We sell welding equipment from a catalogue to small fabrication shops, and they keep asking for a robot that can start work the week it arrives.
We need a six-axis arc welding robot arm, supplied complete with torch, wire feeder and wire spool.

1. Volume is 800 a year. It is a middle-priced product: cost counts, but not ahead of weld accuracy.
2. Reach is 1.4 m from the base's turning axis to the wrist centre. Payload is 6 kg at the tool flange, torch included.
3. The base swings through at least 300°. The three main axes reach at least 125°/s and the three wrist axes at least 200°/s.
4. It returns to a taught point within ±0.1 mm.
5. It welds at 350 A, 60% duty, with 1.0 mm wire. The torch must get into fixtures without its cable catching on the work.
6. It carries its own 15 kg wire spool (270 mm diameter, 100 mm wide, 52 mm bore). Customers have no floor space for a wire stand.
7. It bolts to our existing pedestal with four M16 anchors on a 420 mm pitch circle.
8. It weighs no more than 210 kg with a full spool, and a shop crane can lift it.
9. Protection is IP54, among grinding dust and spatter.
10. It runs from our separate control cabinet on 220 V three-phase. All supply connections are on one face of the base.
11. It holds its position when power fails, and any one axis can be freed alone. An axis that overruns at full speed must be stopped mechanically.
12. A damaged internal cable set can be exchanged without cutting or soldering.
13. We are machine builders. We cannot make precision reducers, and any tooling has to pay for itself at this volume.

---

The brief comes down to two fights: torque at the shoulder, and room for cables through every joint. I settle the geometry first. The shoulder axis (J2) stands 140 mm out from the base axis and 435 mm up. The lower arm is 580 mm long, and the forearm runs 660 mm on a line 200 mm above the elbow axis. Straightened out, that reaches 140 + 580 + √(660² + 200²) = 1,410 mm to the wrist centre.

**Keeping weight off the shoulder**

At full stretch with 6 kg on the flange and the feeder on the elbow, I estimate about 460 N m at J2, still to be tested. A 1.5 kW servo giving 4.8 N m through a 126:1 cycloidal reducer delivers 4.8 × 126 × 0.8 = 484 N m continuously. That is close, so it decides several other things.

The spool cannot ride on the elbow. With its holder it weighs 16.6 kg, and 16.6 × 9.81 × 0.58 = 94 N m would take J2 to about 554. It goes on a bracket on the turret, and a conduit leads the wire to the feeder.

The lower arm cannot be iron. In A356 aluminium the casting weighs about 10 kg; the same walls in iron add some 16 kg, or 16 × 9.81 × 0.29 = 46 N m, and the motor is again too small. So the lower arm, elbow, forearm and wrist are A356-T6. The base and turret are ductile iron, where weight costs J2 nothing and stiffness helps.

The lower arm is a hollow box with 6 mm walls, 130 by 69 mm where it is slimmest. Taken as a plain rectangle, J2's peak of 1,029 N m gives 1,029,000 × 65 / 4.83 million = 14 MPa. Its rounded corners and cable windows raise that somewhat, but the sand-cast metal bears about 60 MPa in fatigue, so stiffness governs, not strength.

The reducer's life rating is 412 N m, so full stretch with full payload exceeds it. A spring balancer would cure that, but it wants the space behind the shoulder where the J1 motor and the spool stand. The excess stays open until J2's mean load is shown to stay within the rating: with only the torch on the flange I estimate about 390 N m, and the peak rating is over twice the worst load.

**The other axes**

J1 carries no gravity load. Stretched out, the arm's inertia is about 60 kg m², so 420 N m gives 7 rad/s² and the 1,200 N m peak gives 20, before the motor's own rotor takes its share. A motor on the axis would block the cables. I set it 131 mm aside and drive a hollow reducer through a 101:30 spur pair: 32.54 × 101/30 = 109.55:1, rated at 163°/s.

J3 holds about 170 N m: 58 from the payload at 980 mm, some 72 from forearm and wrist, and up to 39 from the elbow itself. A 750 W servo at 126:1 gives 240.

For the wrist I allow the payload's centre 290 mm from the J5 axis, about where the torch and its mount have theirs: 6 × 9.81 × 0.29 = 17 N m, about 20 with the wrist's own weight. J4 gives 36 and J5 gives 22. With that centre 100 mm off the J6 axis, J6 needs 5.9 and gives 15. All three use 200 W servos and strain wave reducers, whose crossed roller bearings take the tilting loads.

**Getting the torch cable inside**

A torch cable slung over the forearm is cheaper, but it swings wide when the wrist turns and catches on fixtures. I run it inside. The feeder stands behind the elbow with its wire on the J4 axis, so the 22 mm cable goes straight through a 50 mm sleeve in J4, beside a 16 mm bundle of wrist leads. It then passes between two forearm beams and through J6, where the narrowest throat is 23 mm. A swivel in the torch keeps J6's ±360° out of the cable.

A single-beam forearm would save a casting wall, but the J5 reducer's middle is filled by its input shaft, leaving no way in for J6's drive. With a fork, J5 enters from the far beam and J6 from the near one, by belt, bevel pair and spur pair. The J5 reducer locates the wrist sideways, and the bearing opposite floats. The wrist motors sit back toward the forearm's root: at 1.4 kg each they would be dead weight at the tip, and the hollow wrist has no room for them.

Seven cables and a gas hose climb through J1's 44 mm tube and fill 49% of it. A loop in the base gives about a metre to absorb the twist. The welding lead is 70 mm²: 350 A at 60% is 271 A effective, or 3.9 A/mm². The harness ends in plugs small enough to pass the tube and the elbow's 52 by 24 mm passage, so it comes out whole.

**Making 800 a year**

Die-casting tools for pieces this size would not pay back. The large castings are sand cast with cores, which asks for draft, about 3 mm of stock on machined faces and openings to hold the cores. The wrist body is small and crowded, so it is investment cast, with its near cheek hollow so that it freezes before the disc that feeds it. The forearm's covers and the plug cover are sand cast too. Flat caps and panels, the feeder shelf and the conduit's guide arm are laser-cut sheet, bent where needed. Shafts and sleeves are turned. Motors, reducers, bearings, belts, torch and feeder are bought.

Assembly climbs from the floor: base, turret with its reducer, J1 motor, lower arm, elbow. The harness is then fed up from the base before J4 and the forearm go on. The wrist is built on the bench and set between the beams. Torch, feeder and spool bracket come last. The encoder cell sits behind a small cover on the connector panel and is changed with the cabinet on.

**Checking against the brief**

The model that follows still lacks three things: the stops for J4 to J6, J1's longer blocks and a J1 gear pair with less play. All must be in it before it is released.

- Volume: the processes suit 800 a year. Cost: not costed.
- Reach: met, 1,410 mm. Payload: met on torque by estimate for J3, J4 and J6, with its centre within 290 mm of the J5 axis and 100 mm of the J6 axis; not shown for J5, which then has only about a tenth in hand, and J2's motor, with a twentieth, until both loads are worked out from weighed parts; missed on reducer life at full stretch, where J2 passes its rating. J2's mean load over a welding cycle must be worked out; if that passes 412 N m too, J2 needs the next larger reducer, which costs money and weight.
- Swing and speed: met, with 330° (300° once J1 has longer blocks), at least 142°/s on the main axes and 223°/s or more on the wrist.
- Repeatability: missed at full reach when J1 reverses, otherwise to be tested. The J1 spur pair's 0.24 mm of play becomes 0.24 / 101 / 32.54 × 1,410 = 0.10 mm at full reach when J1 reverses, before the reducers add theirs. So the operating instructions have each point taught with J1 coming from the side from which the program will reach it, because J1 cannot back off in the middle of a seam. That only avoids the miss: the gear pair needs less play, from thicker teeth.
- Welding current: met by the torch, rated 350 A at 60%; not shown for the lead, whose heating among the other cables must be worked out. Wire: to be tested, because at 350 A a 1.0 mm wire melts at roughly 20 m/min, about the most the feeder gives; it may need a faster gearbox. Cable clear of the work: to be tested at both ends of J5's travel, because the torch cable lies open between the beams.
- Spool on board: met, but the free loop of wire conduit can reach about 1.5 m behind the base axis and swings with the turret, so that space must be kept clear. The buyer must be asked whether the shops have that room; if not, the loop needs a hanger.
- Pedestal: met, four 18 mm holes on 420 mm.
- Mass: to be tested; 188 kg with a full spool is an estimate from arms of this class. Lifting: not shown; the turret has two tapped pads and the elbow an eyebolt thread, but the load on each must be worked out.
- IP54: to be tested. Gaskets and slit seals close the base and the elbow's junction. The covers over the belts sit on gaskets too, because metal on metal would let fine dust through to the belts. A rubber plug shuts J5's zero pin hole, and a bead of silicone fills the 0.8 mm gaps beside the wrist motors' plates once the belts are tight. The flanges of the J4 to J6 motors, the J5 reducer, the J6 input housing and J4's rear sleeve also stand between dust and belts, so they go on liquid flange sealant, and J4's belt is tightened before it sets. One way in is left: the 1 mm joint between the two sleeves in J4 leads to J4's belt, and the test must show how much dust takes it. Spatter: to be tested; the torch cable may need a shield.
- Supply: met, 220 V, with every connection on one panel. The buyer must confirm that the cabinet's drives and brake relays suit these motors.
- Freeing one axis: met. Each axis motor has a brake with its own contact. The arm must be held up before J2 or J3 is freed. Holding: to be tested; J2's brake must hold about 460 / 126 = 3.7 N m.
- Overrun: missed on J4 to J6, which have no mechanical stops, and on J1, whose polyurethane blocks are too short; to be tested on J2 and J3, which run into such blocks as well. J4 and J5 must get fixed stops and J6 a trailing one, which may take a few degrees off its ±360°. How hard each of the three strikes, and where a stop and its buffer find room, has to be worked out first. J1 arrives with ½ × 60 × 2.84² = 242 J from the arm alone, and its 20 mm block will be crushed and need changing. J1 must give up the extra 30° of swing for longer blocks: 15° at each end, at 203 mm radius, makes room for 203 × 0.262 = 53 mm more. They would cover the screw of the base's cable clamp and shut off J1's zero notch, so both must move, and the base's casting under the blocks has to be laid out again.
- Cable exchange: met for the harness, though the robot must come off its pedestal, because the cable loop and its clamp are reached through the floor plate; not shown for the torch cable, whose 26 mm swivel cannot pass the 23 mm throat: its maker must confirm that the other end does.
- Own means: met for the reducers, which are all bought. Whether the casting patterns, the wax die and the spool guard's mould pay for themselves is not costed.

Some things stay open. The J4 and J6 reducers have wider bores than is common for their sizes, and J1's exact ratio matters, so I confirm all three with suppliers before ordering. The tool flange has its own screw pattern, because the cable bore leaves no room for the ISO one. The J4 dowel may need fitting by hand on some units. The buyer's controller must still be set to bar a few folded poses where the feeder meets the J1 motor, the wrist meets the base or the torch meets the shoulder.

design.py (build123d, millimetres) builds the pieces and their assembly, and ends with product, the parts list, where each made piece names the folder of its shop programs. Its other words: bodies: what moves as one, the first standing still; joins: how the copies of a body hold; joints: a tree, each at 0 in the pose drawn; couples: gears, screws, belts and cables; cables: drawn only; order: each copy with the way it comes from, and how far; show: about six seconds of the product at work; stands: false if it is held, hung or bolted down; mounted: what a wall, door or bench holds; yearly: how many are made in a year; spec: the ratings, loads, sizes and flows of such a product; drives: what moves each axis; tools: tool points with their payload; unit: two parts of one bought reducer or screw. Part 1 of 5:

FILE: design.py
"""Six-axis hollow-wrist arc welding robot, 6 kg, 1.4 m reach, with torch, wire feeder and spool."""

import functools
import math
from bisect import bisect
from itertools import accumulate

from build123d import *


def polar(radius, angle, centre=(0, 0)):
    return (centre[0] + radius * math.cos(math.radians(angle)), centre[1] + radius * math.sin(math.radians(angle)))


def circle_of(count, diameter, first=0, centre=(0, 0)):
    return [polar(diameter / 2, first + 360 * k / count, centre) for k in range(count)]


def filleted(corners):
    """Counter-clockwise corners (u, v, radius) as a chain of arcs (centre u, centre v, radius); a negative radius is hollow."""
    chain = []
    for before, (u, v, r), after in zip(corners[-1:] + corners, corners, corners[1:] + corners[:1]):
        arrive, leave = math.atan2(v - before[1], u - before[0]), math.atan2(after[1] - v, after[0] - u)
        turn = (leave - arrive + math.pi) % math.tau - math.pi
        radius = math.copysign(r, turn)
        chain.append((*polar(radius / math.cos(turn / 2), math.degrees(arrive + turn / 2) + 90, (u, v)), radius))
    return chain


# Axes
SHOULDER_OUT, SHOULDER_HIGH = 140, 435
ARM_LENGTH, ELBOW_OFFSET, FOREARM_LENGTH = 580, 200, 660
BASE_TURN, ARM_LEAN, FOREARM_RISE, TORCH_LEAN = 102, 39.5, 2.5, 10.5
SHOULDER = (-SHOULDER_OUT, SHOULDER_HIGH)
J1_RANGE, J2_RANGE, J3_RANGE = 165, (-115, 70), (-70, 90)

# Castings and fits. The A356 castings are solution treated and aged to T6 before they are machined
STOCK, DRAFT, LEAD_IN, PLAY = 3, 1.5, 0.5, 0.04
N7, J7, H7, K5, G6 = -0.02, -0.01, 0.02, 0.008, -0.012  # bearing seats in housings and on shafts, ISO 286; H7 and g6 let a ring slide
PITCH = {3: 0.5, 4: 0.7, 5: 0.8, 6: 1.0, 8: 1.25, 10: 1.5, 12: 1.75}
CLEAR = {3: 3.4, 4: 4.5, 5: 5.5, 6: 6.6, 8: 9, 10: 11}
HEAD = {3: 5.5, 4: 7, 5: 8.5, 6: 10, 8: 13, 10: 16}
WASHERS = {6: (6.4, 12, 1.6), 8: (8.4, 16, 1.6), 10: (10.5, 20, 2)}  # ISO 7089
RING_DEPTH, RING_WIDTH = 1.6, 2.7  # grooves for O-rings of 2 mm cord: squeezed 20%, filled 73%
KEYS = {2: (0.8, 1), 4: (1.5, 1.8), 6: (2.5, 2.8)}  # DIN 6885, by width: how far the key stands out of its shaft, and the depth of the hub's keyway
DOWEL, DOWEL_LENGTH, DOWEL_HOLE, SLIP = 4, 12, 7, 0.02  # ISO 2338
HTD = {3: (1.28, 0.95, 0.3, 1.27), 5: (2.2, 1.6, 0.5, 2.12)}  # pulley grooves by pitch, ISO 13050: depth, bottom radius, tip radius, half the width at the tips

# AC servos by flange size (IEC 60072 square flanges); lengths run from the flange to the end of stator, brake and encoder; outlet, signal: how far the power and the encoder socket stand from the axis; ring: the O-ring under the flange
SERVO = {
    130: dict(pilot=110, spigot=6, circle=145, screw=8, plate=12, shaft=22, reach=55, key=6, stator=112, brake=158, encoder=194, cap=84, outlet=73, signal=56, ring=110, tapped=True),
    80: dict(pilot=70, spigot=3, circle=90, screw=5, plate=8, shaft=19, reach=35, key=6, stator=76, brake=136, encoder=165, cap=70, outlet=52, signal=44, ring=73, tapped=True),
    60: dict(pilot=50, spigot=3, circle=70, screw=4, plate=7, shaft=11, reach=30, key=4, stator=66, brake=102, encoder=124, cap=54, outlet=39, signal=36, tapped=False),
}
ROUND_PLUGS = {"power": (24, 16), "encoder": (18, 16)}  # diameter and length, on the 130 mm servos

# Base
BASE_RADIUS, BASE_HEIGHT, BASE_WALL = 160, 143, 12
FOOT_CIRCLE, FOOT_HOLE, FOOT_HEIGHT, FOOT_TIP = 420, 18, 24, 243
BOX_END, BOX_HALF, BOX_HEIGHT, BOX_WALL = 300, 92, 122, 9
DECK_UNDER, DECK_TOP = 85, 105
FLOOR_RECESS, SHEET = 10, 2
FLOOR_SCREWS = [polar(143, a) for a in (65, 135, 225, 295)] + [(230, 78), (230, -78)]
PANEL_SCREWS = [(y, z) for y in (-76, 0, 76) for z in (17, 111)]
PANEL_SHEET, PLUG_SPOTS, PLUG_HOLE, SOCKET_SCREWS = 3, [(55, 87), (55, 39)], 26, circle_of(4, 42, 45)
PANEL_SIZE, PANEL_WINDOW, BATTERY_COVER, BATTERY_WINDOW = (-86, 8, 86, 116, 5), (-68, 22, 78, 104, 10.5), (-36, -39, 36, 39, 4), (-30, -28, 30, 28, 3)
SOCKET_KEYS = [([90], 6), ([30, 150], 3)]  # bearings and width of the power and the signal connector's keys
WELD_INLET, GAS_INLET, DRAIN_OUTLET, WELD_THREAD = (17.5, 42), (17.5, 72), (17.5, 93), 24
BATTERY_SPOT, BATTERY_SCREWS = (-37, 62), [(y, z) for y in (-26, 26) for z in (-34, 34)]
BOARD, BOARD_SPOT, BOARD_SCREWS, HOLDER_SPOT, HOLDER_SCREWS = (54, 30, 1.6), (0, 11), [(-22, 0), (22, 0)], (0, -17), [(-15, 0), (15, 0)]
EARTH_SPOT = polar(62, 20)

# Cable clamps on both sides of J1, J2 and J3, and before the wrist leads' loop
BASE_BUNDLE, TURRET_BUNDLE, BASE_STANDOFF, ARM_BUNDLE, ARM_STANDOFF, CLAMP_THREAD = 40, 46, 57, 32, 32, 13
CLAMP_EAR, SLACK_RADIUS, STUD = 10, 108, 10
BOX_CLAMP, TURRET_CLAMP, CAP_CLAMPS, CAP_CLAMP_LEAN = (185, 42), (0, 262), {"J2": (-18, 49), "J3": (-10, -26)}, 20
WELD_CLAMP, WELD_BUNDLE, WELD_STANDOFF = ((-64, ELBOW_OFFSET), 77), 23, 26
LEAD_CLAMP, LEAD_BUNDLE, LEAD_STANDOFF = ((33, 66), -47), 16, 32
# Each cable's place in the bundle through J1, and its diameter
LANES = {"J1 power": (5.5, -12), "J1 encoder": (14.5, -4), "J2 power": (-12, -6), "J2 encoder": (-4, -15), "power": (-8.5, 7.5), "signal": (-1, -2.5), "weld": (7, 9), "gas": (7.5, -2.5)}
HARNESS = {"J1 power": 12, "J1 encoder": 6, "J2 power": 12, "J2 encoder": 6, "power": 14, "signal": 10, "weld": 16, "gas": 6}

# Gaskets, as cut and as squeezed: EPDM under the panel and the covers, closed-cell foam on the floor plate
GASKET, GASKET_GAP, FOAM, FOAM_GAP = 1, 0.8, 3, 2

# J1: hollow cycloidal reducer, size 50C, behind a 101:30 spur pair; the motor rides on its case, so the ratio is that with the case held
J1_OUTPUT, J1_PILOT, J1_FLANGE, J1_RATIO = 150, 182, 222, 32.54
J1_FLANGE_UNDER, J1_RING_UNDER, J1_CASE_TOP, J1_RING_TOP, J1_RING = 138, 162, 180, 190, 280
J1_OUTPUT_SCREWS, J1_CASE_SCREWS, J1_RING_SCREWS = circle_of(9, 118), circle_of(8, 204), circle_of(8, 254, 22.5)
J1_MODULE, J1_WHEEL_TEETH, J1_PINION_TEETH, J1_GEAR_UNDER, J1_GEAR_WIDTH = 2, 101, 30, 200, 16
J1_MOTOR, J1_MOTOR_SEAT = (J1_MODULE * (J1_WHEEL_TEETH + J1_PINION_TEETH) / 2, 0), 262
J1_GEAR_ROOM, J1_BEARING_SEAT, J1_RELIEF, J1_SEAL_SEAT, TUBE_TOP = 214, 232, (80, 1), 241, 247
TUBE, TUBE_BORE, TUBE_SCREWS = 50, 44, circle_of(4, 68, 45)
CABLE_SEAL, CABLE_SEAL_SEAT, CABLE_SEAL_SQUEEZE = 59, TUBE_TOP - 2.7, 1.3
J1_SPIGOT, J1_SPIGOT_PLAY, J1_DRAIN, J1_FACE_RING = 7, 0.1, polar(46, -20), 100

# Turret
SKIRT_RADIUS, SKIRT_UNDER, SKIRT_TOP = 165, 146, 226
CHEEK_NEAR, CHEEK_FAR, SHOULDER_RADIUS, RECESS_RADIUS = -36, 70, 97, 86
POST_SEAT, POST_ANGLE, POST_FOOT = -80, 52, (33, 262)
POST_SCREWS = [POST_FOOT, polar(46, POST_ANGLE, POST_FOOT)]
J1_FILLER, FAR_WALL = (20, 92), 8.5
LIFTING_PAD, LIFTING_SCREWS = 174, [(-17, 160), (17, 160)]

# J2 and J3: cycloidal reducers, sizes 42N and 25N; levels along y
INPUT_GEAR, PILOT_RING = 20, 8
J2 = dict(servo=130, motor=22, back=40, seat=58, flange=20, face=105, outer=159, pilot=133, output=118, ratio=126,
          case_screw=6, case_spots=circle_of(16, 146, 11.25), output_screw=10, output_spots=circle_of(9, 94, 90), wall=17, recess=124, cap=150, taper=10, sleeve=36)
J3 = dict(servo=80, motor=-15, back=2, seat=20, flange=15, face=64, outer=133, pilot=113, output=96, ratio=126,
          case_screw=5, case_spots=circle_of(16, 123, 11.25), output_screw=8, output_spots=circle_of(9, 74, 90), wall=17, recess=98, cap=120, taper=DRAFT, sleeve=30)

# Lower arm: along it, front, rear, near side, far side
ARM_PARTING, ARM_WALL = 80, 6
ARM_ROWS = [(10, -93, 93, 75, 135), (70, -90, 87, 75, 135), (115, -82, 79, 73, 134), (170, -73, 75, 63, 130), (250, -62, 73, 54, 124),
            (350, -56, 74, 51, 120), (455, -61, 72, 51, 118), (520, -65, 68, 51, 117), (572, -66, 66, 51, 116)]
ARM_FULLNESS = (3.5, 6)
SHOULDER_HUB, ELBOW_HUB, ELBOW_HUB_RADIUS = (72, 140), (48, 120), 72
ARM_WINDOWS = (165, 445)
ZERO_SLEEVES = [((4, 118), 66), ((-9, 485), 44)]
ZERO_HOLES, ZERO_TAB = {"J2": (SHOULDER[0] + 4, SHOULDER[1] + 118), "J3": (-9, 485 - ARM_LENGTH)}, 14
SLEEVE, SLEEVE_LENGTH, ZERO_PIN = 22, 24, 14
SLEEVE_PILOT, SLEEVE_SPIGOT, SLEEVE_SEAT = 16, 6, 8
ARM_PLUG, SHORT_SLEEVE, SHORT_LENGTH, SHORT_SEAT = ((-44, 500), 39), 18, 13, 5
ARM_EARTH = ((38, 100), 137)
HUB_CAP = 3
HUB_CAP_SCREWS = {"J2": circle_of(4, 137), "J3": circle_of(4, 108)}

# Elbow housing, from the J3 axis
BARREL_RADIUS, BARREL_FRONT, CASE_FRONT, CASE_REAR = 79, -214, -50, -14
NECK_NEAR, NECK_FAR, ELBOW_RADIUS, ELBOW_RECESS = -48, 32, 74, 63
J4_AXIS, J4_MOTOR = (0, ELBOW_OFFSET), (-113, ELBOW_OFFSET)
CASE_OUTLINE = [(*J4_AXIS, 81), *filleted([(-45, 275, 0), (-70, 246, 14), (-154, 243, 12), (-154, 157, 12), (-70, 154, 14), (-45, 125, 0)])[1:-1]]
BELT_ROOM = [(*J4_AXIS, 58), *filleted([(-30, 255, 0), (-52, 232, 14), (-146, 232, 6), (-146, 168, 6), (-52, 168, 14), (-30, 145, 0)])[1:-1]]
CASE_SCREWS = [(-134, ELBOW_OFFSET + 38), (-134, ELBOW_OFFSET - 38)] + [polar(70, a, J4_AXIS) for a in (-110, -35, 35, 110)]
PLUG_PAD, PLUG_BOX, PLUG_BOX_TOP, PLUG_SCREWS = -81, (-174, 93, -40, 148), -108, [(-172, 93), (-46, 93), (-154, 159), (-70, 159)]
PLUG_FLANGE = filleted([(-178, 87, 6), (PLUG_BOX[2], 87, 5), (PLUG_BOX[2], 150, 3), (-60, 150, 3), (-60, 166, 3), (-178, 166, 6)])

# Junction under the plug cover
JUNCTION, JUNCTION_BLOCK, JUNCTION_SCREWS = (-106, 122), (104, 42, 10), [(-45, -14), (-45, 14), (42, 0)]
JUNCTION_SEAT, PLUG_DEPTH, PLUG_HIGH, CODING_RIB = PLUG_PAD + JUNCTION_BLOCK[2], 4, 20, (2, 1.2)
# Each plug: its place on the block, its size, where its coding rib stands, and its leads with their diameters, the lower one first
LEAD_PLUGS = {
    "Wrist power": ((38, 14.5), (19, 10), -5, {"J5 power": 7, "J6 power": 7}),
    "Wrist signal": ((-19, 7), (21, 7), -4, {"J6 encoder": 5, "J5 encoder": 5}),
    "Feeder": ((-44, 0), (11, 11), 2, {"feeder": 6}),
    "Elbow signal": ((8, -7), (21, 7), 4, {"J3 encoder": 5, "J4 encoder": 5}),
    "Elbow power": ((38, -14.5), (19, 10), 5, {"J3 power": 8, "J4 power": 7}),
}
HARNESS_PLUGS = {"power": ((-3, -10), (24, 16), -7), "signal": ((24, -10), (17, 17), 3)}  # on the block's back
LEAD_LEVELS, LEAD_MOUTH = (6.5, 15), (40, 19.5)  # above the pad; width and depth of the cover's mouth
ENTRY, ENTRY_FRAME, ENTRY_SCREWS, ENTRY_SEAT, PASSAGE = (-97, 111), (78, 34, 15), [(-33.5, 0), (33.5, 0)], NECK_FAR - 2, (52, 24)
SHELF_SEAT, SHELF_SCREWS = 84, [(x, y) for x in (34, 72) for y in (-24, 12)]
J3_OUTLET = ((J3["back"] - 1, 0), ELBOW_RADIUS - 2)  # midway between two case screws
BARREL_LUGS, LUG_TOP = (-108, -36), 290

# J4: large-bore strain wave reducer, size 32, behind a 45:28 belt HTD 5M
J4_OUTER, J4_PILOT, J4_OUTPUT, J4_BORE, J4_RATIO = 142, 118, 110, 55, 50
J4_FACE, J4_FLANGE, J4_SEAT, J4_BACK, J4_INPUT_END = -222, -208, -196, -160, -152
J4_CASE_SCREWS, J4_OUTPUT_SCREWS, J4_INPUT_SCREWS = circle_of(12, 130, 15), circle_of(8, 88, 22.5), circle_of(6, 86, 0)
J4_BELT_PITCH, J4_TEETH, J4_MOTOR_TEETH, J4_BELT_AT = 5, 45, 28, -27
J4_BEARING_AT, J4_OUTPUT_BORE = -62, 54
J4_TAKE_UP, NUT_SEAT = 1.5, -41
SLEEVE_BORE, SLEEVE_JOINT, SLEEVE_FLANGE, SLEEVE_SCREWS = 50, -148, 68, circle_of(4, 72, 45)
CASE_SHEET = 4

# Forearm, from the J5 axis: outlines in x and z
BEAM_INNER, BEAM_WEB, BEAM_RIM, COVER_CROWN, COVER_FLANGE, COVER_WALL, COVER_EDGE = 68, 74, 94, 112, 4, 4, 9
ROOT_FRONT, BEAM_END, ROOT_REAR = 420, 442, FOREARM_LENGTH + BARREL_FRONT - 1
BEAM_OUTLINE, DOME_OUTLINE = ([(0, 0, 61), *filleted([(30, -58, 0), (68, -31, 60), (235, 13, 60), (BEAM_END, 17, corner), (BEAM_END, 86, corner), (375, 108, 90), (245, 109, 200), (66, 59, 120), (0, 62, 0)])[1:-1]]
                              for corner in (9, 15))
WEB_OUTLINE = filleted([(30, -38, 8), (235, -14, 1000), (430, -37, 4), (430, 50, 8), (240, 50, 10), (30, 10, 8)])
WEB_PAD = filleted([(292, -17, 4), (418, -32, 4), (384, 2, 60), (336, 9, 100), (292, 7, 4)])
COVER_SCREWS = [(-53, -13), (49.5, -33.5), (261, 21), (433, 26), (433, 79), (239, 99), (24, 52)]
COVER_WINDOW = [(0, 0, 48), (49.5, -33.5, -6.5), (261, 21, -6.5), (422, 28, 4), (422, 78, 4), (372, 84, 14), (239, 84, 8), (24, 52, -6.5)]  # in the gasket: clear of the belts, and round the screws
WRIST_MOTORS = {"J5": (348.7, 61), "J6": (276.9, 61)}
WRIST_BELT_PITCH, WRIST_BELT_TEETH, WRIST_BELT_AT, MOTOR_PLATE = 3, 24, 96, 4  # HTD 3M
ROOT_SEAT, ROOT_BACK_FACE, ROOT_BORE, J4_WASHER, J4_DOWEL = ROOT_FRONT + 2, 108, 64, (6.4, 17, 3), ((0, -44), 6, 16)  # DIN 7349 and ISO 2338
LEAD_EYE, LEAD_WALL, LEAD_STEM, LEAD_THICK, LEAD_EDGE, LEAD_SCREWS = 15, 5, 15, 10, 2, [(0, 39), (0, 47.5)]
PLATE_SCREWS, PLATE_HALF, WRIST_TAKE_UP = [(u, v) for u in (-41, 41) for v in (-20, 20)], (48, 29.7), 2
WRIST_SHAFT, WRIST_KEY, KEY_LENGTH, PULLEY_KEY_AT = 8, 2, 8, 5
J5_BOSS = 46

# J5: strain wave unit, size 20, with input shaft
J5_OUTER, J5_PILOT, J5_OUTPUT, J5_FACE, J5_FLANGE, J5_RATIO = 90, 72, 68, 40, 8, 50
J5_CASE_SCREWS = circle_of(8, 81, 22.5)
J5_OUTPUT_SCREWS = [polar(30, a) for a in range(-30, 211, 24)]

# Wrist, from the J5 axis, with the torch along -z
WRIST_RADIUS, WRIST_TOP, WRIST_JOINT, RING_STEP, RING_UNDER = 56, -68, -93, -106, -115
WRIST_GAP, FAR_CHEEK, NEAR_CHEEK, FAR_CHEEK_RADIUS, NEAR_CHEEK_RADIUS = 24, 42, -67, 50, 26
RING_DOWELS = [polar(50.5, a) for a in (2.5, 177.5)]
J6_WHEEL_TEETH, J6_PINION_TEETH, J6_GEAR_UNDER, J6_GEAR_WIDTH = 60, 32, -89, 8  # module 1
J6_PINION, LOBE_RADIUS = (0, -(J6_WHEEL_TEETH + J6_PINION_TEETH) / 2), 23
RING_SCREWS = [polar(50.5, a) for a in (-45, -15, 20, 65, 115, 160, 195, 225)]
MITRE_TEETH, MITRE_BACK, MITRE_SEAT, SHIM = 22, 18, 9.5, 0.3  # module 1; the shims are chosen to set the mesh
MITRE_LOCK = 2.6 - MITRE_BACK
MITRE_ROOM, MITRE_PASSAGE, PINION_ROOM = 38, 24, 37
PINION_BEARINGS, SPACER_LOCK = (-MITRE_BACK - SHIM - 8, -78), -60
WHEEL_ROOM_TOP, WRIST_SEAL, INPUT_SEAL, INPUT_SEAL_SEAT, BEARING_FLOAT = -76, (35, 4), (16, 4), 6.8, 0.5
MITRE_FILLER, MITRE_OUTLET, WHEEL_FILLER, WHEEL_OUTLET = (0, -45), (-45, 0), (0, -85), ((-25, -85), 47.5)  # two grease rooms, parted by the pinion's sealed bearings
GUIDE_RING, GUIDE_RING_SEAT, GUIDE_RING_TOP, GUIDE_BOSS, BUSH_TOP, BUSH_BORE = 33, -68, -60, (42, -64), -67, 25.5
LINER_BORE, LINER_FLANGE, LINER_GRIP = 23.5, 1.5, 0.08

# J6: large-bore strain wave unit, size 20, with crossed roller bearing
J6_OUTER, J6_PILOT, J6_OUTPUT, J6_INPUT_PILOT, J6_BORE, J6_RATIO = 90, 76, 66, 44, 29, 30
J6_FLANGE, J6_SEAT, J6_FACE, J6_CASE_RING, J6_FACE_RING = -97, -103, -119, -110, 33
J6_CASE_SCREWS, J6_OUTPUT_SCREWS, J6_INPUT_SCREWS = circle_of(8, 83, 22.5), circle_of(6, 44, 0), circle_of(4, 37, 45)

# Tool flange and torch
TOOL_FLANGE, TOOL_FACE, TOOL_SCREWS = 73, -140, [polar(29, a) for a in (-100, -30, 30, 100)]
TOOL_PILOT, TOOL_SPIGOT, BUSH, BUSH_COLLAR, BUSH_FLANGE, BUSH_GRIP = 33, 2.5, 28, 31, 2, 0.04
BUSH_FOOT = TOOL_FACE + TOOL_SPIGOT + 0.5
OUTPUT_DOWEL, TOOL_DOWEL, TORCH_PIN_AT, TORCH_PIN_OUT = polar(22, 30), polar(29, 180), -236, 3
MOUNT_DISC, CLAMP_TOP, CLAMP_UNDER, TORCH_SHANK = -154, -220, -252, 30
CLAMP_SCREWS = [(y, z) for y in (-20, 20) for z in (CLAMP_TOP - 8, CLAMP_UNDER + 8)]
NECK_BEND, NECK_ANGLE, NECK_REACH = -432, 31, 142
SHANK_TOP, SWIVEL_TOP, SWIVEL_FOOT = -164, -160, -176

# Wire feeder, spool and guard
FEEDER_AT, FEEDER_SEAT, SHELF_END, SHELF_SHEET, SHELF_SIDES = 182, 113, 250, 3, (-46, 40)
FEEDER_SCREWS, PAD_SCREWS = [(x, y) for x in (-44, 20) for y in (-14, 22)], [(-28, 4), (4, 4)]
FEEDER_SCREW_SEAT = FEEDER_SEAT - 10
ROLL_SPAN, KNOB_SPAN, FEED_ROLL, PRESSURE_ROLL, WIRE_SIZE = 66, 128, 35, 28, 1
ROLL_DROP, ROLLER_RISE, ARM_PIVOT, KNOB_SEAT = (FEED_ROLL + WIRE_SIZE) / 2, (PRESSURE_ROLL + WIRE_SIZE) / 2, (12, 29), 40
ROLL_GEAR, FEED_PINION, PINION_DROP = 38, 34, 33
WELD_TERMINAL = (-87, -17)  # on the outlet, from the feeder's middle and the wire
SPOOL_AT = polar(195, POST_ANGLE, POST_FOOT)
SHELF_START, SHELF_HIGH, SHELF_NOSE = -4, 19, (6, 13)
SHELF_HOLES = SHELF_SCREWS + [(FEEDER_AT + x, y) for x, y in PAD_SCREWS] + [(x, SHELF_SIDES[0] + 16) for x in (152, 226)]
SPOOL, SPOOL_WIDTH, SPOOL_BORE, SPOOL_BACK = 270, 100, 52, -140  # spool D270, EN ISO 544
POST_WIDTH, POST_THICK, GUIDE_SHEET, GUIDE_BEND = 50, 20, 6, 10
GUARD, GUARD_DEPTH, GUARD_WALL, GUARD_MOUTH, GUARD_LIP = 344, 108, 2.3, (-62, 38), 16
GUARD_SCATTER = 0.06  # its formed floor runs thick
GUIDE_ANGLE, GUIDE_AT, GUIDE_HALF, GUIDE_PAD, GUIDE_EYE, GUIDE_TIP = 48, (249, -142), 30, 6, 30, 38
GUIDE_SCREWS, GUIDE_PAD_SCREWS = [polar(r, POST_ANGLE - GUIDE_ANGLE + 180) for r in (42, 66)], [(-26, -18), (26, 18)]
GUARD_HOLES = [(polar(math.hypot(*at), POST_ANGLE + 180), 12) for at in GUIDE_SCREWS] + [(polar(math.dist(POST_SCREWS[1], SPOOL_AT), POST_ANGLE + 180), 18)]
WIRE_PLANE = SPOOL_BACK - SPOOL_WIDTH / 2
GUIDE_HIGH = POST_SEAT - POST_THICK - WIRE_PLANE
SPOOL_SEAT = POST_SEAT - POST_THICK - GUIDE_SHEET - GUARD_SCATTER - GUARD_WALL
SPOOL_LIFT = SPOOL_SEAT - SPOOL_BACK
AXLE_SHOULDER, AXLE_FOOT, AXLE_PIN, AXLE_PIN_AT = 44, -GUARD_WALL - GUARD_SCATTER, 6, 15

# End stops. Two degrees past each limit of J1 to J3 a cast lug meets a polyurethane block, which the other casting backs; the zero sleeves touch nothing
# radius: of the block's middle; wide, long, high: its size along the radius, the stroke and the axis; seat: the level it lies on; screw: outward and behind its face
# faces: the bearings of the lugs' faces on the lower arm; lug: their thickness; tip: the level they reach
OVERRUN, BUFFER_SEAT, BUFFER_CORNER, BUFFER_BULGE, J1_LUG, J1_LUG_REACH = 2, 8, 5.5, 7, 28, 206
STOPS = {
    "J1": dict(radius=203, wide=50, long=20, high=30, seat=146, screw=(14, 10)),
    "J2": dict(radius=112, wide=26, long=54, high=28, seat=40, screw=(0, 44), faces=(62, 114), lug=30, tip=42),
    "J3": dict(radius=90, wide=28, long=34, high=19, seat=30, screw=(0, 25), faces=(232, 294), lug=28, tip=34),
}
STOP_BEARINGS = {  # of each block's face (at J1, of the lug's middle when it strikes), and the sense in which it is struck
    "J1": [(way * (J1_RANGE + OVERRUN - 180), way) for way in (-1, 1)],
    "J2": [(face - limit + way * OVERRUN, way) for face, limit, way in zip(STOPS["J2"]["faces"], J2_RANGE[::-1], (-1, 1))],
    "J3": [(face + limit + way * OVERRUN, way) for face, limit, way in zip(STOPS["J3"]["faces"], J3_RANGE, (-1, 1))],
}
STOP_BLOCK_TOP = STOPS["J1"]["seat"] + STOPS["J1"]["high"]

# Zeroing. J2, J3 and J5 take a pin through two reamed holes; J1, J4 and J6 take a gauge key in two notches that line up
J1_NOTCH, NOTCH, NOTCH_DEPTH, J1_ZERO, J5_ZERO, J5_PIN = 6, 4, 4, 20, 50, 5


# ---- Shapes that many pieces use. A sketch across X has the coordinates (y, z), across Y (x, z), across Z (x, y). ----

AXES = {"X": Vector(1, 0, 0), "Y": Vector(0, 1, 0), "Z": Vector(0, 0, 1)}
SKETCH_PLANES = {"X": Plane.YZ, "Y": Plane.XZ, "Z": Plane.XY}


def point(axis, at, level):
    return Vector({"X": (level, *at), "Y": (at[0], level, at[1]), "Z": (*at, level)}[axis[-1]])


def outward(side):
    return AXES[side[-1]] * (-1 if side[0] == "-" else 1)


def shifted(spots, centre):
    return [(centre[0] + u, centre[1] + v) for u, v in spots]


def grown(chain, by):
    return [(u, v, r + by if r < 0 else max(r + by, 1)) for u, v, r in chain]


def rectangle(u0, v0, u1, v1, r):
    return [(u0 + r, v0 + r, r), (u1 - r, v0 + r, r), (u1 - r, v1 - r, r), (u0 + r, v1 - r, r)]


def tangents(chain):
    """For each arc of a counter-clockwise chain, the bearings at which the outline meets it and leaves it."""
    leave = [math.degrees(math.atan2(b[1] - a[1], b[0] - a[0]) - math.acos((a[2] - b[2]) / math.dist(a[:2], b[:2]))) for a, b in zip(chain, chain[1:] + chain[:1])]
    return [(leave[k - 1], leave[k - 1] + ((leave[k] - leave[k - 1]) % 360 if arc[2] > 0 else -((leave[k - 1] - leave[k]) % 360))) for k, arc in enumerate(chain)]


def outline(chain):
    """The face inside a chain of arcs (u, v, radius) that are joined by tangents."""
    if len(chain) == 1:
        return Face(Wire.make_circle(chain[0][2], Plane(origin=chain[0][:2])))
    arcs = [[polar(r, a, (u, v)) for a in (start, (start + end) / 2, end)] for (u, v, r), (start, end) in zip(chain, tangents(chain))]
    return Face(Wire([edge for a, b in zip(arcs, arcs[1:] + arcs[:1]) for edge in (Edge.make_three_point_arc(*a), Edge.make_line(a[2], b[0]))]))


def polygon(corners):
    return Face(Wire.make_polygon(corners))


def prism(shape, axis, start, end, draft=0, edge=0):
    """A chain or face extruded along an axis; it narrows toward its end by the draft, and its end is rounded by edge."""
    face, plane, length = shape if isinstance(shape, Face) else outline(shape), SKETCH_PLANES[axis[-1]], abs(end - start)
    face = face if face.normal_at().Z > 0 else -face
    solid = Solid.extrude_taper(face, (0, 0, length), draft) if draft else Solid.extrude(face, (0, 0, length))
    solid = solid.fillet(edge, solid.faces().sort_by(Axis.Z)[-1].edges()) if edge else solid
    solid = solid if plane.z_dir.dot(AXES[axis[-1]]) * (end - start) > 0 else solid.mirror(Plane.XY)
    return solid.moved(Location(point(axis, (0, 0), start)) * plane.location)


def slab(chain, axis, low, high, edge=0, parting=0):
    """A cast block that is drafted both ways from its parting."""
    edges = edge if isinstance(edge, tuple) else (edge, edge)
    return prism(chain, axis, parting, low, DRAFT, edges[0]).fuse(prism(chain, axis, parting, high, DRAFT, edges[1]))


def rod(axis, at, diameter, start, end):
    return Solid.make_cylinder(diameter / 2, abs(end - start), Plane(point(axis, at, min(start, end)), z_dir=AXES[axis[-1]]))


def turned(profile, axis="Z", at=(0, 0)):
    """A revolved profile of (diameter, level) corners."""
    face = Face(Wire.make_polygon([point(axis, (at[0] + d / 2, at[1]), level) for d, level in profile]))
    return Solid.revolve(face, 360, Axis(point(axis, at, 0), AXES[axis[-1]]))


def block(x0, y0, z0, x1, y1, z1):
    return Solid.make_box(x1 - x0, y1 - y0, z1 - z0, Plane((x0, y0, z0)))


def grow(casting, solid, blend):
    """Adds a shape to a casting, with a fillet where the two meet."""
    add(solid)
    fillet(casting.edges(Select.NEW), blend)


def take(*solids):
    add(list(solids), mode=Mode.SUBTRACT)


def section(x, y0, y1, z0, z1, n, mid, slope, side):
    """The outline across X at x: y0 to y1 wide at height mid, z0 to z1 high. n: 2 an ellipse, 3 full, 6 nearly square; (above, below) if they differ. Both halves lean in from mid by slope, the draft."""
    y, half, edges = (y0 + y1) / 2, (y1 - y0) / 2, []
    for high, power in zip((z1 - mid, z0 - mid), n if isinstance(n, tuple) else (n, n)):
        if abs(high) < 1e-6:
            edges.append(Edge.make_line((x, y1, mid), (x, y0, mid)))
            continue
        lean = min(slope * abs(high), 0.6 * half)
        turns = [k * math.pi / 400 for k in range(401)]
        rise = [abs(math.sin(t)) ** (2 / power) if 0 < k < 400 else 0 for k, t in enumerate(turns)]
        fine = [Vector(x, y + (half - lean * r) * math.copysign(abs(math.cos(t)) ** (2 / power), math.cos(t)), mid + high * r) for t, r in zip(turns, rise)]
        run = [0, *accumulate((b - a).length for a, b in zip(fine, fine[1:]))]
        spots = [(bisect(run, s := run[-1] * k / 12) - 1, s) for k in range(1, 12)]
        points = [fine[0], *(fine[i] + (fine[i + 1] - fine[i]) * ((s - run[i]) / (run[i + 1] - run[i])) for i, s in spots), fine[-1]]
        ways = [Vector(0, -lean, way * high).normalized() * (run[-1] / 12) for way in (1, -1)]
        edges.append(Edge.make_spline(points, ways, parameters=list(range(13)), scale=False))
    return Wire([edges[side < 0], Edge.make_line((x, y0, mid), (x, y1, mid))] if side else edges)


def rounded(s, depth, how):
    """Rows that close the end s over depth: a "dome", a barrel about "y" or "z" (which narrows at its tip, for draft), or "flat" with an edge of that radius."""
    x, y0, y1, z0, z1, n, mid = s
    y, out = (y0 + y1) / 2, []
    for f in (0.12, 0.2, 0.3, 0.4, 0.5, 0.6, 0.7, 0.8, 0.87, 0.93, 0.97, 0.99, 1):
        fy, fz = {"dome": (f, f), "y": (1, f), "z": (f, 1 - (1 - f) ** 4 * 1.3), "flat": (1, 1)}[how]
        edge = abs(depth) * (1 - f) * (how == "flat")
        out.append((x + depth * (1 - math.sqrt(1 - f * f)), y + (y0 - y) * fy + edge, y + (y1 - y) * fy - edge, mid + (z0 - mid) * fz + edge, mid + (z1 - mid) * fz - edge, n, mid))
    return out


def even(rows):
    """Rows at even steps, on curves that pass through the given ones and never overshoot them: a loft through uneven sections bulges."""
    flat = [(*r[:5], *(r[5] if isinstance(r[5], tuple) else (r[5], r[5])), r[6]) for r in rows]
    steps = [math.hypot(b[0] - a[0], max(abs(v - u) for u, v in zip(a[1:5], b[1:5]))) for a, b in zip(flat, flat[1:])]
    rates = [[(v - u) / h for u, v in zip(a, b)] for a, b, h in zip(flat, flat[1:], steps)]
    slopes = [rates[0], *([2 * p * q / (p + q) if p * q > 0 else 0 for p, q in zip(a, b)] for a, b in zip(rates, rates[1:])), rates[-1]]
    out, count = [], min(max(round(sum(steps) / 15), 20), 40)
    for i in range(count):
        s, k = i * sum(steps) / (count - 1), 0
        while k < len(steps) - 1 and s > steps[k]:
            s, k = s - steps[k], k + 1
        t, h = s / steps[k], steps[k]
        r = [(1 + 2 * t) * (1 - t) ** 2 * a + t * (1 - t) ** 2 * h * p + t * t * (3 - 2 * t) * b + t * t * (t - 1) * h * q for a, b, p, q in zip(flat[k], flat[k + 1], slopes[k], slopes[k + 1])]
        out.append((*r[:5], (r[5], r[6]), r[7]))
    return out


def laid(rows, wall, start, end, past):
    rows = [(*r[:5], r[5] if len(r) > 5 else 2.5, r[6] if len(r) > 6 else (r[3] + r[4]) / 2) for r in rows]
    if wall:
        slope = lambda k, i: (rows[min(k + 1, len(rows) - 1)][i] - rows[max(k - 1, 0)][i]) / (rows[min(k + 1, len(rows) - 1)][0] - rows[max(k - 1, 0)][0])
        rows = [(r[0], *(r[i] + wall * math.hypot(1, slope(k, i)) * (1 if i % 2 else -1) for i in range(1, 5)), *r[5:]) for k, r in enumerate(rows)]
    for way, how in ((1, start), (-1, end)):
        first, rest = (rows[0], rows[1:]) if way > 0 else (rows[-1], rows[-2::-1])
        first = (first[0] + way * (wall if how else -past * bool(wall)), *first[1:])
        rows = ((rounded(first, way * max(how[0] - wall, 1), how[1]) if how else [first]) + rest)[::way]
    return even(rows)


def body(rows, wall=0.0, start=None, end=None, side=0, past=1.0, draft=1.5, at=Plane.XY):
    """A smooth solid along X through rows (x, y0, y1, z0, z1, n, mid); n and mid may be left off; mid = z0 (a flat bottom) is for solid bodies with square or dome ends only.
    start, end: (depth, "dome", "y", "z" or "flat") closes that end inside the first or last x, round or with an edge radius, and the next row lies further in than depth; None cuts it square and leaves it open.
    With wall: the room inside, which runs past an open end. side: 1 or -1 gives only what lies above or below mid; a room then reaches 1 past it, so that a half shell is the one less the other. at: where X, Y and Z lie."""
    rows = [(*r[:6], r[6] - side * bool(wall)) for r in laid(rows, wall, start, end, past)]
    near = [(rows[max(k - 1, 0)], rows[min(k + 1, len(rows) - 1)]) for k in range(len(rows))]
    steep = [min(math.hypot(1, max(abs(b[1] - a[1]), abs(b[2] - a[2])) / (b[0] - a[0])), 4) for a, b in near]
    return Solid.make_loft([at * section(*r, math.tan(math.radians(draft)) * s, side) for r, s in zip(rows, steep)])


# ---- Machined features. Each is cut from the piece being built, from the side named, and listed in FEATURES for the machinist. ----

FEATURES = []


def feature(kind, name, side, solids, **sizes):
    FEATURES.append(dict(kind=kind, name=name, side=side, **sizes))
    take(*solids)


def inward(side, level, depth):
    return level + (depth if side[0] == "-" else -depth)


def flat(name, side, box, level, top, kind="flat"):
    """An open step, milled over the rectangle (u0, v0, u1, v1)."""
    feature(kind, name, side, [prism(polygon([box[:2], (box[2], box[1]), box[2:], (box[0], box[3])]), side, level, top)], box=box, top=top, floor=level)


def skim(name, side, box, level, stock=2 * STOCK):
    """A cast face, with its stock taken off."""
    flat(name, side, box, level, inward(side, level, -stock), "skim")


def bore(name, side, spots, diameter, top, floor, cored=0, fit=False):
    """Round pockets; cored is the hole that is there already. A fit has a lead-in at its mouth."""
    mouth = [(diameter + 2 * LEAD_IN, top), (diameter, inward(side, top, LEAD_IN))] if fit else [(diameter, top)]
    solids = [turned([(0, top), *mouth, (diameter, floor), (0, floor)], side, at) for at in spots]
    feature("bore", name, side, solids, spots=spots, d=diameter, top=top, floor=floor, cored=cored, fit=fit)


def pocket(name, side, chain, top, floor, rim_only=False):
    feature("pocket", name, side, [prism(chain, side, floor, top)], chain=chain, top=top, floor=floor, rim_only=rim_only)


def slot(name, side, ends, width, top, floor):
    """A keyway or notch between two centres."""
    feature("slot", name, side, [prism([(*at, width / 2) for at in ends], side, floor, top)], ends=ends, w=width, top=top, floor=floor)


def holes(name, side, spots, diameter, top, floor, reamed=False):
    pilot = [(diameter - 0.2, floor), (diameter - 0.2, inward(side, floor, 1))] if reamed else []
    solids = [turned([(0, top), (diameter, top), (diameter, floor), *pilot, (0, inward(side, floor, reamed))], side, at) for at in spots]
    feature("hole", name, side, solids, spots=spots, d=diameter, top=top, floor=floor, reamed=reamed)


def threads(name, side, spots, size, top, depth, through=False, drilled=0):
    end, floor = inward(side, top, depth), inward(side, top, drilled or depth + (0 if through else 3 * PITCH[size]))
    core = [] if through else [(round(size - PITCH[size], 1), end), (round(size - PITCH[size], 1), floor)]
    solids = [turned([(0, top), (size, top), (size, end), *core, (0, floor)], side, at) for at in spots]
    feature("thread", name, side, solids, spots=spots, d=size, top=top, end=end, floor=floor, through=through)


def ring_step(name, side, at, outside, level, cored):
    """The step that holds an O-ring of that outside diameter against a flat face."""
    bore(name + " O-ring step", side, [at], outside, level, inward(side, level, RING_DEPTH), cored)


def ring_channel(name, side, at, inside, level):
    """The groove for an O-ring of that inside diameter, in a flat face."""
    floor, outside = inward(side, level, RING_DEPTH), inside + 2 * RING_WIDTH
    feature("channel", name + " O-ring groove", side, [turned([(inside, level), (inside, floor), (outside, floor), (outside, level)], side, at)], at=at, d=inside, w=RING_WIDTH, top=level, floor=floor)


def stop_spot(name, stop, out, behind, centre=(0, 0)):
    """A place outward of the middle of a buffer's face, and behind it."""
    bearing, way = stop
    return polar(behind + J1_LUG / 2 * (name == "J1"), bearing + 90 * way, polar(STOPS[name]["radius"] + out, bearing, centre))


def stop_outline(name, stop, inside, outside, front, back, corner, centre=(0, 0)):
    """A rectangle about a buffer, wider than it by inside and outside, from front to back behind its face."""
    half = STOPS[name]["wide"] / 2
    return [(*stop_spot(name, stop, u, v, centre), r) for u, v, r in rectangle(-half - inside, front, half + outside, back, corner)][::stop[1]]


def buffer_seats(name, side, top, lead, centre=(0, 0)):
    """Each is open toward the lug over the length lead, and leaves its buffer room to bulge."""
    sizes = STOPS[name]
    for stop in STOP_BEARINGS[name]:
        pocket(name + " buffer seat", side, stop_outline(name, stop, 1.5, BUFFER_BULGE, -lead, sizes["long"], BUFFER_CORNER, centre), top, sizes["seat"])
    threads(name + " buffer screws", side, [stop_spot(name, stop, *sizes["screw"], centre) for stop in STOP_BEARINGS[name]], 6, sizes["seat"], 14)


def back_face(name, side, d, through, top, floor):
    """A seat round the far end of a hole on the piece's axis, cut through that hole."""
    feature("back_face", name, side, [rod(side, (0, 0), d, top, floor)], at=(0, 0), d=d, through=through, top=top, floor=floor)


def grease_outlet(name, side, at, seat, drilled):
    """An M6 port that lets the old grease and the pressure out while the room is filled."""
    bore(name + " grease outlet seat", side, [at], 10, inward(side, seat, -5), seat)
    threads(name + " grease outlet", side, [at], 6, seat, 8, drilled=drilled)


def servo_spots(frame, centre=(0, 0)):
    return circle_of(4, SERVO[frame]["circle"], 45, centre)


def servo_seat(name, side, at, frame, level, depth, cored):
    """The pilot bore, O-ring seat and four threads under a servo flange. A short spigot has its O-ring in a groove of its own, and so keeps its whole land."""
    servo = SERVO[frame]
    if servo["ring"] > servo["pilot"]:
        ring_channel(name, side, at, servo["ring"], level)
        mouth = level
    else:
        ring_step(name, side, at, servo["ring"] + 2 * RING_WIDTH, level, cored)
        mouth = inward(side, level, RING_DEPTH)
    bore(name + " pilot", side, [at], servo["pilot"] + PLAY, mouth, inward(side, level, servo["spigot"] + 1), cored, fit=True)
    threads(name + " screws", side, servo_spots(frame, at), servo["screw"], level, depth)


def reducer_seat(name, joint, at, rim, cored):
    """The seat of a cycloidal reducer's case, cut from +y."""
    bore(name + " flange recess", "+Y", [at], joint["outer"] + 1, rim, joint["seat"], cored)
    bore(name + " pilot", "+Y", [at], joint["pilot"] + PLAY, joint["seat"], joint["back"] - 2, cored, fit=True)
    threads(name + " case screws", "+Y", shifted(joint["case_spots"], at), joint["case_screw"], joint["seat"], 2 * joint["case_screw"] + 5)


# ---- Castings. <piece>_body() is the outside with its machining stock, <piece>_rooms() what the cores leave hollow. ----


def base_floor(by=0):
    half = BOX_HALF - BOX_WALL
    return grown([(0, 0, BASE_RADIUS - BASE_WALL), (140, -half - 24, -24), (BOX_END - 24, 12 - half, 12), (BOX_END - 24, half - 12, 12), (140, half + 24, -24)], by)

@functools.cache
def base_body():
    with BuildPart() as base:
        add(prism([(0, 0, BASE_RADIUS)], "Z", -STOCK, BASE_HEIGHT, 1, 4))
        foot = prism([(140, -36, 5), (218, -24, 6), (FOOT_TIP - 6, -9, 6), (FOOT_TIP - 6, 9, 6), (218, 24, 6), (140, 36, 5)], "Z", -STOCK, FOOT_HEIGHT, DRAFT, 2)
        slope = prism(polygon([(140, 0), (225, 0), (225, FOOT_HEIGHT - 4), (140, 56)]), "Y", -50, 50)
        ribs = [prism([(146, 33.5 * s, 5), (212, 23.5 * s, 5)], "Z", 2, 60, DRAFT) & slope for s in (-1, 1)]
        grow(base, [foot.fuse(*ribs).rotate(Axis.Z, angle) for angle in range(45, 360, 90)], 4)
        grow(base, prism(rectangle(100, -BOX_HALF - 2, BOX_END + STOCK + 2, BOX_HALF + 2, 8), "Z", -STOCK, BOX_HEIGHT, 1, 6), 5)
        grow(base, prism(rectangle(179, -32, 268, 32, 6), "Z", BOX_HEIGHT - 5, STOP_BLOCK_TOP, DRAFT, 4), 5)  # J1 stop block
        take(prism([(0, 0, BASE_RADIUS - BASE_WALL)], "Z", BASE_HEIGHT + 1, DECK_TOP - 4, 2, 6))
        add(prism([(0, 0, 85)], "Z", DECK_TOP - 6, DECK_TOP + STOCK, 10))
    return base.part


@functools.cache
def base_rooms():
    with BuildPart() as room:
        add(prism(base_floor(1), "Z", -30, DECK_UNDER + 4, 2, 5))
        add(prism(rectangle(BASE_RADIUS + 2, BOX_WALL - BOX_HALF + 6, BOX_END - 18, BOX_HALF - BOX_WALL - 6, 10), "Z", DECK_UNDER - 10, BOX_HEIGHT - BOX_WALL, 2, 5))
        add(prism(rectangle(189, -22, 259, 22, 6), "Z", BOX_HEIGHT - BOX_WALL - 1, 123, 3, 4))
        add(prism(rectangle(190, -15, 250, 15, 6), "Z", BOX_HEIGHT - 5, STOPS["J1"]["seat"] - 10, 3, 4))
        add(prism(rectangle(238, -21, 258, 21, 7), "Z", BOX_HEIGHT - 5, STOP_BLOCK_TOP - 10, 2, 4))
        take(*[prism([(*at, 9)], "Z", DECK_UNDER + 8, 2, 1) for at in FLOOR_SCREWS], prism([(0, 0, 73)], "Z", DECK_UNDER + 6, DECK_UNDER - STOCK, 10))
    return [room.part]


def make_base():
    with BuildPart() as base:
        add(base_body())
        take(*base_rooms())
        skim("Underside", "-Z", (-195, -195, BOX_END + 10, 195), 0)
        pocket("Floor plate recess", "-Z", base_floor(5), 0, FLOOR_RECESS, rim_only=True)
        threads("Floor plate screws", "-Z", FLOOR_SCREWS, 4, FLOOR_RECESS, 9)
        bore("Screw seat", "-Z", [(0, 0)], 150, DECK_UNDER - STOCK, DECK_UNDER)
        ring_step("Cable tube", "-Z", (0, 0), TUBE + 2 * RING_WIDTH, DECK_UNDER, cored=TUBE)
        threads("Cable tube screws", "-Z", TUBE_SCREWS, 4, DECK_UNDER, 9.5)
        threads("Earth screw", "-Z", [EARTH_SPOT], 5, DECK_UNDER, 10)
        threads("Grease drain", "-Z", [J1_DRAIN], 6, DECK_UNDER, 8, drilled=DECK_TOP - DECK_UNDER + 1)
        buffer_seats("J1", "+Z", STOP_BLOCK_TOP, 16)
        bore("Clamp screw seat", "+Z", [BOX_CLAMP], 16, BOX_HEIGHT + 3, BOX_HEIGHT - 1)
        holes("Clamp screw", "+Z", [BOX_CLAMP], CLEAR[8], BOX_HEIGHT - 1, BOX_HEIGHT - BOX_WALL)
        bore("Reducer pilot", "+Z", [(0, 0)], J1_OUTPUT + PLAY, DECK_TOP + STOCK, DECK_TOP, fit=True)
        bore("Cable tube seat", "+Z", [(0, 0)], TUBE + PLAY, DECK_TOP, DECK_UNDER - 1, fit=True)
        holes("Reducer screws", "+Z", J1_OUTPUT_SCREWS, CLEAR[10], DECK_TOP, DECK_UNDER)
        bore("Anchor spot faces", "+Z", circle_of(4, FOOT_CIRCLE, 45), 32, FOOT_HEIGHT + 6, FOOT_HEIGHT - 2)
        holes("Anchor holes", "+Z", circle_of(4, FOOT_CIRCLE, 45), FOOT_HOLE, FOOT_HEIGHT - 2, 0)
        slot("J1 zero notch", "+Z", [polar(BASE_RADIUS + by, J1_ZERO) for by in (-16, 4)], J1_NOTCH, BASE_HEIGHT, BASE_HEIGHT - NOTCH_DEPTH)
        skim("Panel face", "+X", (-BOX_HALF - 4, 0, BOX_HALF + 4, BOX_HEIGHT + 2), BOX_END)
        pocket("Panel window", "+X", rectangle(*PANEL_WINDOW), BOX_END, BOX_END - 19)
        threads("Panel screws", "+X", PANEL_SCREWS, 5, BOX_END, 8)
    return base.part


def pinion_boss():
    return turned([(0, 182), (66, 184), (84, 196), (84, 240), (0, 240)], "Z", J1_MOTOR)


def turret_lugs():
    """Each carries a J2 buffer and backs it."""
    sizes = STOPS["J2"]
    return [prism(stop_outline("J2", stop, 20, 2, -2, sizes["long"] + backing, 6, SHOULDER), "Y", 20, CHEEK_FAR - 5, DRAFT, 2) for stop, backing in zip(STOP_BEARINGS["J2"], (24, 26))]


@functools.cache
def turret_body():
    x, z = SHOULDER
    with BuildPart() as turret:
        with BuildSketch(Plane.XZ) as skirt:
            Polygon((0, SKIRT_UNDER - 5.5), (SKIRT_RADIUS + 3, SKIRT_UNDER - 2), (SKIRT_RADIUS + 3, SKIRT_UNDER + 7), (SKIRT_RADIUS, SKIRT_UNDER + 10),
                    (SKIRT_RADIUS, SKIRT_TOP), (0, SKIRT_TOP + 12), align=None)
            fillet(skirt.vertices().filter_by(lambda v: abs(v.Y - SKIRT_TOP) < 0.1), 15)
        revolve(axis=Axis.Z)
        add(slab(rectangle(-32, SKIRT_UNDER - 3, 32, 176, 2), "Y", -LIFTING_PAD, LIFTING_PAD))
        grow(turret, slab([(x, z, SHOULDER_RADIUS), (-177, 211, 10), (-58, 211, 8), (-46, 400, 8)], "Y", CHEEK_NEAR, CHEEK_FAR - 3, 4), 10)
        add(prism([(x, z, SHOULDER_RADIUS - 6)], "Y", CHEEK_FAR - 6, CHEEK_FAR + STOCK, DRAFT))
        add(prism(filleted([(x + u, z + v, 4) for u, v in ((-54, 76), (46, 80), (36, 110), (22, 110), (21, 133), (-16, 133), (-18, 110), (-40, 110))]), "Y", 0, ZERO_TAB, DRAFT))
        add(prism(filleted([(*polar(radius, bearing, SHOULDER), 2) for radius, bearing in ((90, 194), (109, 194), (109, 198), (90, 222))]), "Y", 0, 22, DRAFT))  # wedge lug
        add(turret_lugs())
        grow(turret, slab(filleted([(60, 216, 6), (150, 200, 20), (200, 244, 8), (200, J1_MOTOR_SEAT + STOCK + 2, 5), (60, J1_MOTOR_SEAT + STOCK + 2, 5)]), "Y", -69, 69, 4), 4)
        grow(turret, pinion_boss(), 6)
        add(slab(rectangle(-J1_LUG_REACH, STOPS["J1"]["seat"] + 2, -150, 196, 5), "Y", -J1_LUG / 2, J1_LUG / 2, 3))  # J1 stop lug
        add(turned([(0, SKIRT_TOP), (124, SKIRT_TOP), (100, TUBE_TOP - 2), (0, TUBE_TOP)]))
        add(prism([(-70, 222, 6), (-14, 222, 6), (-14, 336, 6), (-70, 336, 6)], "Y", -27, CHEEK_NEAR + 0.5, DRAFT, 3))
        add(prism(filleted([(-76, 216, 6), (48, 216, 6), (48, 314, 8), (5, 318, 140), (-76, 362, 6)]), "Y", BASE_STANDOFF, CHEEK_FAR - 3.5, DRAFT, 3))
        add(prism(filleted([(-8, 216, 6), (118, 216, 6), (118, 318, 10), (46, 318, 10), (-8, 262, 10)]), "Y", -68, POST_SEAT - 2, DRAFT, 2))
    return turret.part


@functools.cache
def turret_rooms():
    x, z = SHOULDER
    under = turned([(0, 110), (312, 110), (308, 180), (298, 187), (206, 187), (206, 213), (198, 221), (78, 221), (78, 229), (42, 229), (42, TUBE_TOP + 25), (0, TUBE_TOP + 25)])
    groove = turned([(232, 180), (308, 180), (306, 208), (292, 219), (242, 220), (236, 214)]).cut(*[rod("Z", at, 28, 187, 225) for at in J1_RING_SCREWS])
    recess = prism([(x, z, RECESS_RADIUS), (x - 26, 356, 10), (-62, 356, 10), (-60, 420, 10)], "Y", CHEEK_NEAR - 30, J2["motor"] - STOCK, 1, 4)
    shoulder = recess.fuse(turned([(0, 0), (52, 0), (52, J2["back"] + 1), (126, J2["back"] + 1), (126, 105), (0, 105)], "Y", SHOULDER))
    front = prism(rectangle(-6, 215, 58, 388, 8), "X", -265, -146).cut(rod("Y", SHOULDER, 2 * SHOULDER_RADIUS + 2, -40, 80), rod("Z", (0, 0), 2 * SKIRT_RADIUS + 2, 200, 238), *turret_lugs())
    rear = prism(rectangle(-25, 249, 55, 330, 10), "X", -24, -135, 1, 8)
    pinion = turned([(0, SKIRT_TOP + 2), (62, SKIRT_TOP + 2), (62, J1_MOTOR_SEAT - 4), (102, J1_MOTOR_SEAT - 4), (102, 300), (0, 300)], "Z", J1_MOTOR)
    backing = prism(rectangle(-175, -44, -144, 44, 6), "Z", SKIRT_UNDER - 10, 222)  # behind the J1 stop lug
    return [under.fuse(groove).cut(pinion_boss().cut(rod("Z", (0, 0), 206, 100, 300)), backing), shoulder, front, rear, pinion]


def make_turret():
    with BuildPart() as turret:
        add(turret_body())
        take(*turret_rooms())
        skim("Skirt edge", "-Z", (-175, -178, 175, 178), SKIRT_UNDER)
        slot("J1 zero notch", "-Z", [polar(SKIRT_RADIUS + by, J1_ZERO) for by in (-13, 7)], J1_NOTCH, SKIRT_UNDER, SKIRT_UNDER + NOTCH_DEPTH)
        bore("Ring seat", "-Z", [(0, 0)], J1_RING + 3, 181, J1_RING_TOP, cored=206)
        ring_step("Gear room", "-Z", (0, 0), J1_GEAR_ROOM + 2 * RING_WIDTH, J1_RING_TOP, cored=196)
        bore("Gear room and ring pilot", "-Z", [(0, 0)], J1_GEAR_ROOM, J1_RING_TOP + RING_DEPTH, 219, cored=196, fit=True)
        bore("Bearing seat", "-Z", [(0, 0)], 85 + H7, 221, J1_BEARING_SEAT, cored=42, fit=True)  # the centre gear with its bearing slides in by hand
        bore("Inner ring relief", "-Z", [(0, 0)], J1_RELIEF[0], J1_BEARING_SEAT, J1_BEARING_SEAT + J1_RELIEF[1], cored=42)  # the shoulder bears on the outer ring alone
        bore("Seal seat", "-Z", [(0, 0)], 68, J1_BEARING_SEAT + J1_RELIEF[1], J1_SEAL_SEAT, cored=42, fit=True)
        bore("Tube passage", "-Z", [(0, 0)], TUBE + 2, J1_SEAL_SEAT, TUBE_TOP + 1, cored=42)
        back_face("Cable seal seat", "-Z", CABLE_SEAL + 1, TUBE + 2, CABLE_SEAL_SEAT, CABLE_SEAL_SEAT + 8)
        threads("Ring screws", "-Z", J1_RING_SCREWS, 10, J1_RING_TOP, 20)
        pocket("J1 motor seat", "+Z", rectangle(J1_MOTOR[0] - 80, -67, J1_MOTOR[0] + 80, 67, 11), J1_MOTOR_SEAT + 6, J1_MOTOR_SEAT)
        servo_seat("J1 motor", "+Z", J1_MOTOR, 130, J1_MOTOR_SEAT, 16, cored=60)
        bore("Pinion room", "+Z", [J1_MOTOR], 68, J1_MOTOR_SEAT - 7, J1_GEAR_UNDER - 4)
        bore("Grease filler seat", "+Z", [J1_FILLER], 14, SKIRT_TOP + 8, SKIRT_TOP + 3)
        threads("Grease filler", "+Z", [J1_FILLER], 6, SKIRT_TOP + 3, 10, through=True)
        grease_outlet("J2", "+Z", (SHOULDER[0], J2["back"] - 1), SHOULDER[1] + SHOULDER_RADIUS - 2, SHOULDER_RADIUS - J2["pilot"] / 2 - 1)
        bore("Clamp screw seat", "+Y", [TURRET_CLAMP], 16, CHEEK_FAR, BASE_STANDOFF + FAR_WALL)
        holes("Clamp screw", "+Y", [TURRET_CLAMP], CLEAR[8], BASE_STANDOFF + FAR_WALL, BASE_STANDOFF)
        holes("Key holes for the clamp's ears", "+Y", shifted([(way * (TURRET_BUNDLE / 2 + CLAMP_EAR), 0) for way in (-1, 1)], TURRET_CLAMP), 10, CHEEK_FAR - 3, BASE_STANDOFF - 2)
        bore("Shoulder rim", "+Y", [SHOULDER], 2 * SHOULDER_RADIUS - 8, CHEEK_FAR + STOCK, CHEEK_FAR, cored=126)
        reducer_seat("J2", J2, SHOULDER, CHEEK_FAR, 52)
        buffer_seats("J2", "+Y", CHEEK_FAR, 16, SHOULDER)
        pocket("J2 lug way", "+Y", stop_outline("J2", (STOP_BEARINGS["J2"][1][0] - 16, 1), 1.5, 3, -32, 24, BUFFER_CORNER, SHOULDER), CHEEK_FAR, STOPS["J2"]["seat"])
        bore("J2 motor seat", "-Y", [SHOULDER], 168, J2["motor"] - STOCK - 4, J2["motor"], cored=52)
        servo_seat("J2 motor", "-Y", SHOULDER, 130, J2["motor"], 16, cored=52)
        skim("Spool post pad", "-Y", (-22, 234, 122, 322), POST_SEAT)
        threads("Spool post screws", "-Y", POST_SCREWS, 10, POST_SEAT, 12, through=True)
        holes("Zero pin hole", "-Y", [ZERO_HOLES["J2"]], ZERO_PIN, 0, ZERO_TAB + 1, reamed=True)
        for side, way in (("-Y", -1), ("+Y", 1)):
            threads("Lifting pad", side, LIFTING_SCREWS, 8, way * LIFTING_PAD, 11)
    return turret.part


ARM_PLANE = Plane((0, 0, 0), x_dir=(0, 0, 1), z_dir=(0, 1, 0))
ARM_HUBS = (("J2", J2, (0, 0), SHOULDER_RADIUS, SHOULDER_HUB), ("J3", J3, (0, ARM_LENGTH), ELBOW_HUB_RADIUS, ELBOW_HUB))


def arm_rows(rows):
    return [(*row, ARM_FULLNESS, ARM_PARTING) for row in rows]


def arm_lugs():
    """The outline and the tip of each stop lug."""
    return [(stop_outline(name, (face, way), -0.5, 0, -STOPS[name]["lug"], 0, 6, at), STOPS[name]["tip"]) for name, _, at, *_ in ARM_HUBS for face, way in zip(STOPS[name]["faces"], (-1, 1))]


@functools.cache
def arm_body():
    with BuildPart() as arm:
        add(body(arm_rows(ARM_ROWS), at=ARM_PLANE))
        for _, joint, at, radius, (near, far) in ARM_HUBS:
            hub = [(*at, radius)]
            grow(arm, prism(hub, "Y", ARM_PARTING + 1, near - STOCK, DRAFT).fuse(prism(hub, "Y", ARM_PARTING + 1, far + 2, joint["taper"], 8)), 5)
            take(prism([(*at, joint["recess"] / 2 - STOCK)], "Y", far + 3, joint["face"] + joint["wall"] + STOCK, 2, 3))
        for at, level in ZERO_SLEEVES:
            grow(arm, prism([(*at, 17)], "Y", ARM_PARTING - 1, level - 2, 3), 4)
        for lug, tip in arm_lugs():
            grow(arm, prism(grown(lug, 0.5), "Y", tip + 36, tip, 1, 2), 2.5)
        add(prism([(*ARM_EARTH[0], 9)], "Y", ARM_EARTH[1] - 20, ARM_EARTH[1] + 2, 3))
    return arm.part


@functools.cache
def arm_rooms():
    inside = body(arm_rows([(98, -80, 78, 71, 133), *ARM_ROWS[3:7], (516, -63, 69, 51, 117)]), ARM_WALL, (18, "flat"), (16, "flat"), at=ARM_PLANE)
    bosses = [prism([(*at, 16)], "Y", level, level + 27, 8, 3) for at, level in ZERO_SLEEVES] + [prism(grown(lug, 14), "Y", tip + 12, tip + 46, 8, 3) for lug, tip in arm_lugs()]
    windows = [prism([(4, s - 14, 22), (4, s + 10, 22)], "Y", 160, 95) for s in ARM_WINDOWS]
    near, step, floor = SHOULDER_HUB[0] - 30, J2["seat"] + J2["flange"] + 5, J2["face"] - STOCK
    shoulder = turned([(0, near), (J2["outer"] - 2, near), (J2["outer"] - 2, step), (J2["output"] - 8, step), (J2["output"] - 8, floor), (0, floor)], "Y")
    elbow = rod("Y", (0, ARM_LENGTH), J3["output"] - 8, ELBOW_HUB[0] - 30, J3["face"] - STOCK)
    return [inside.cut(*bosses).fuse(*windows), shoulder, elbow]
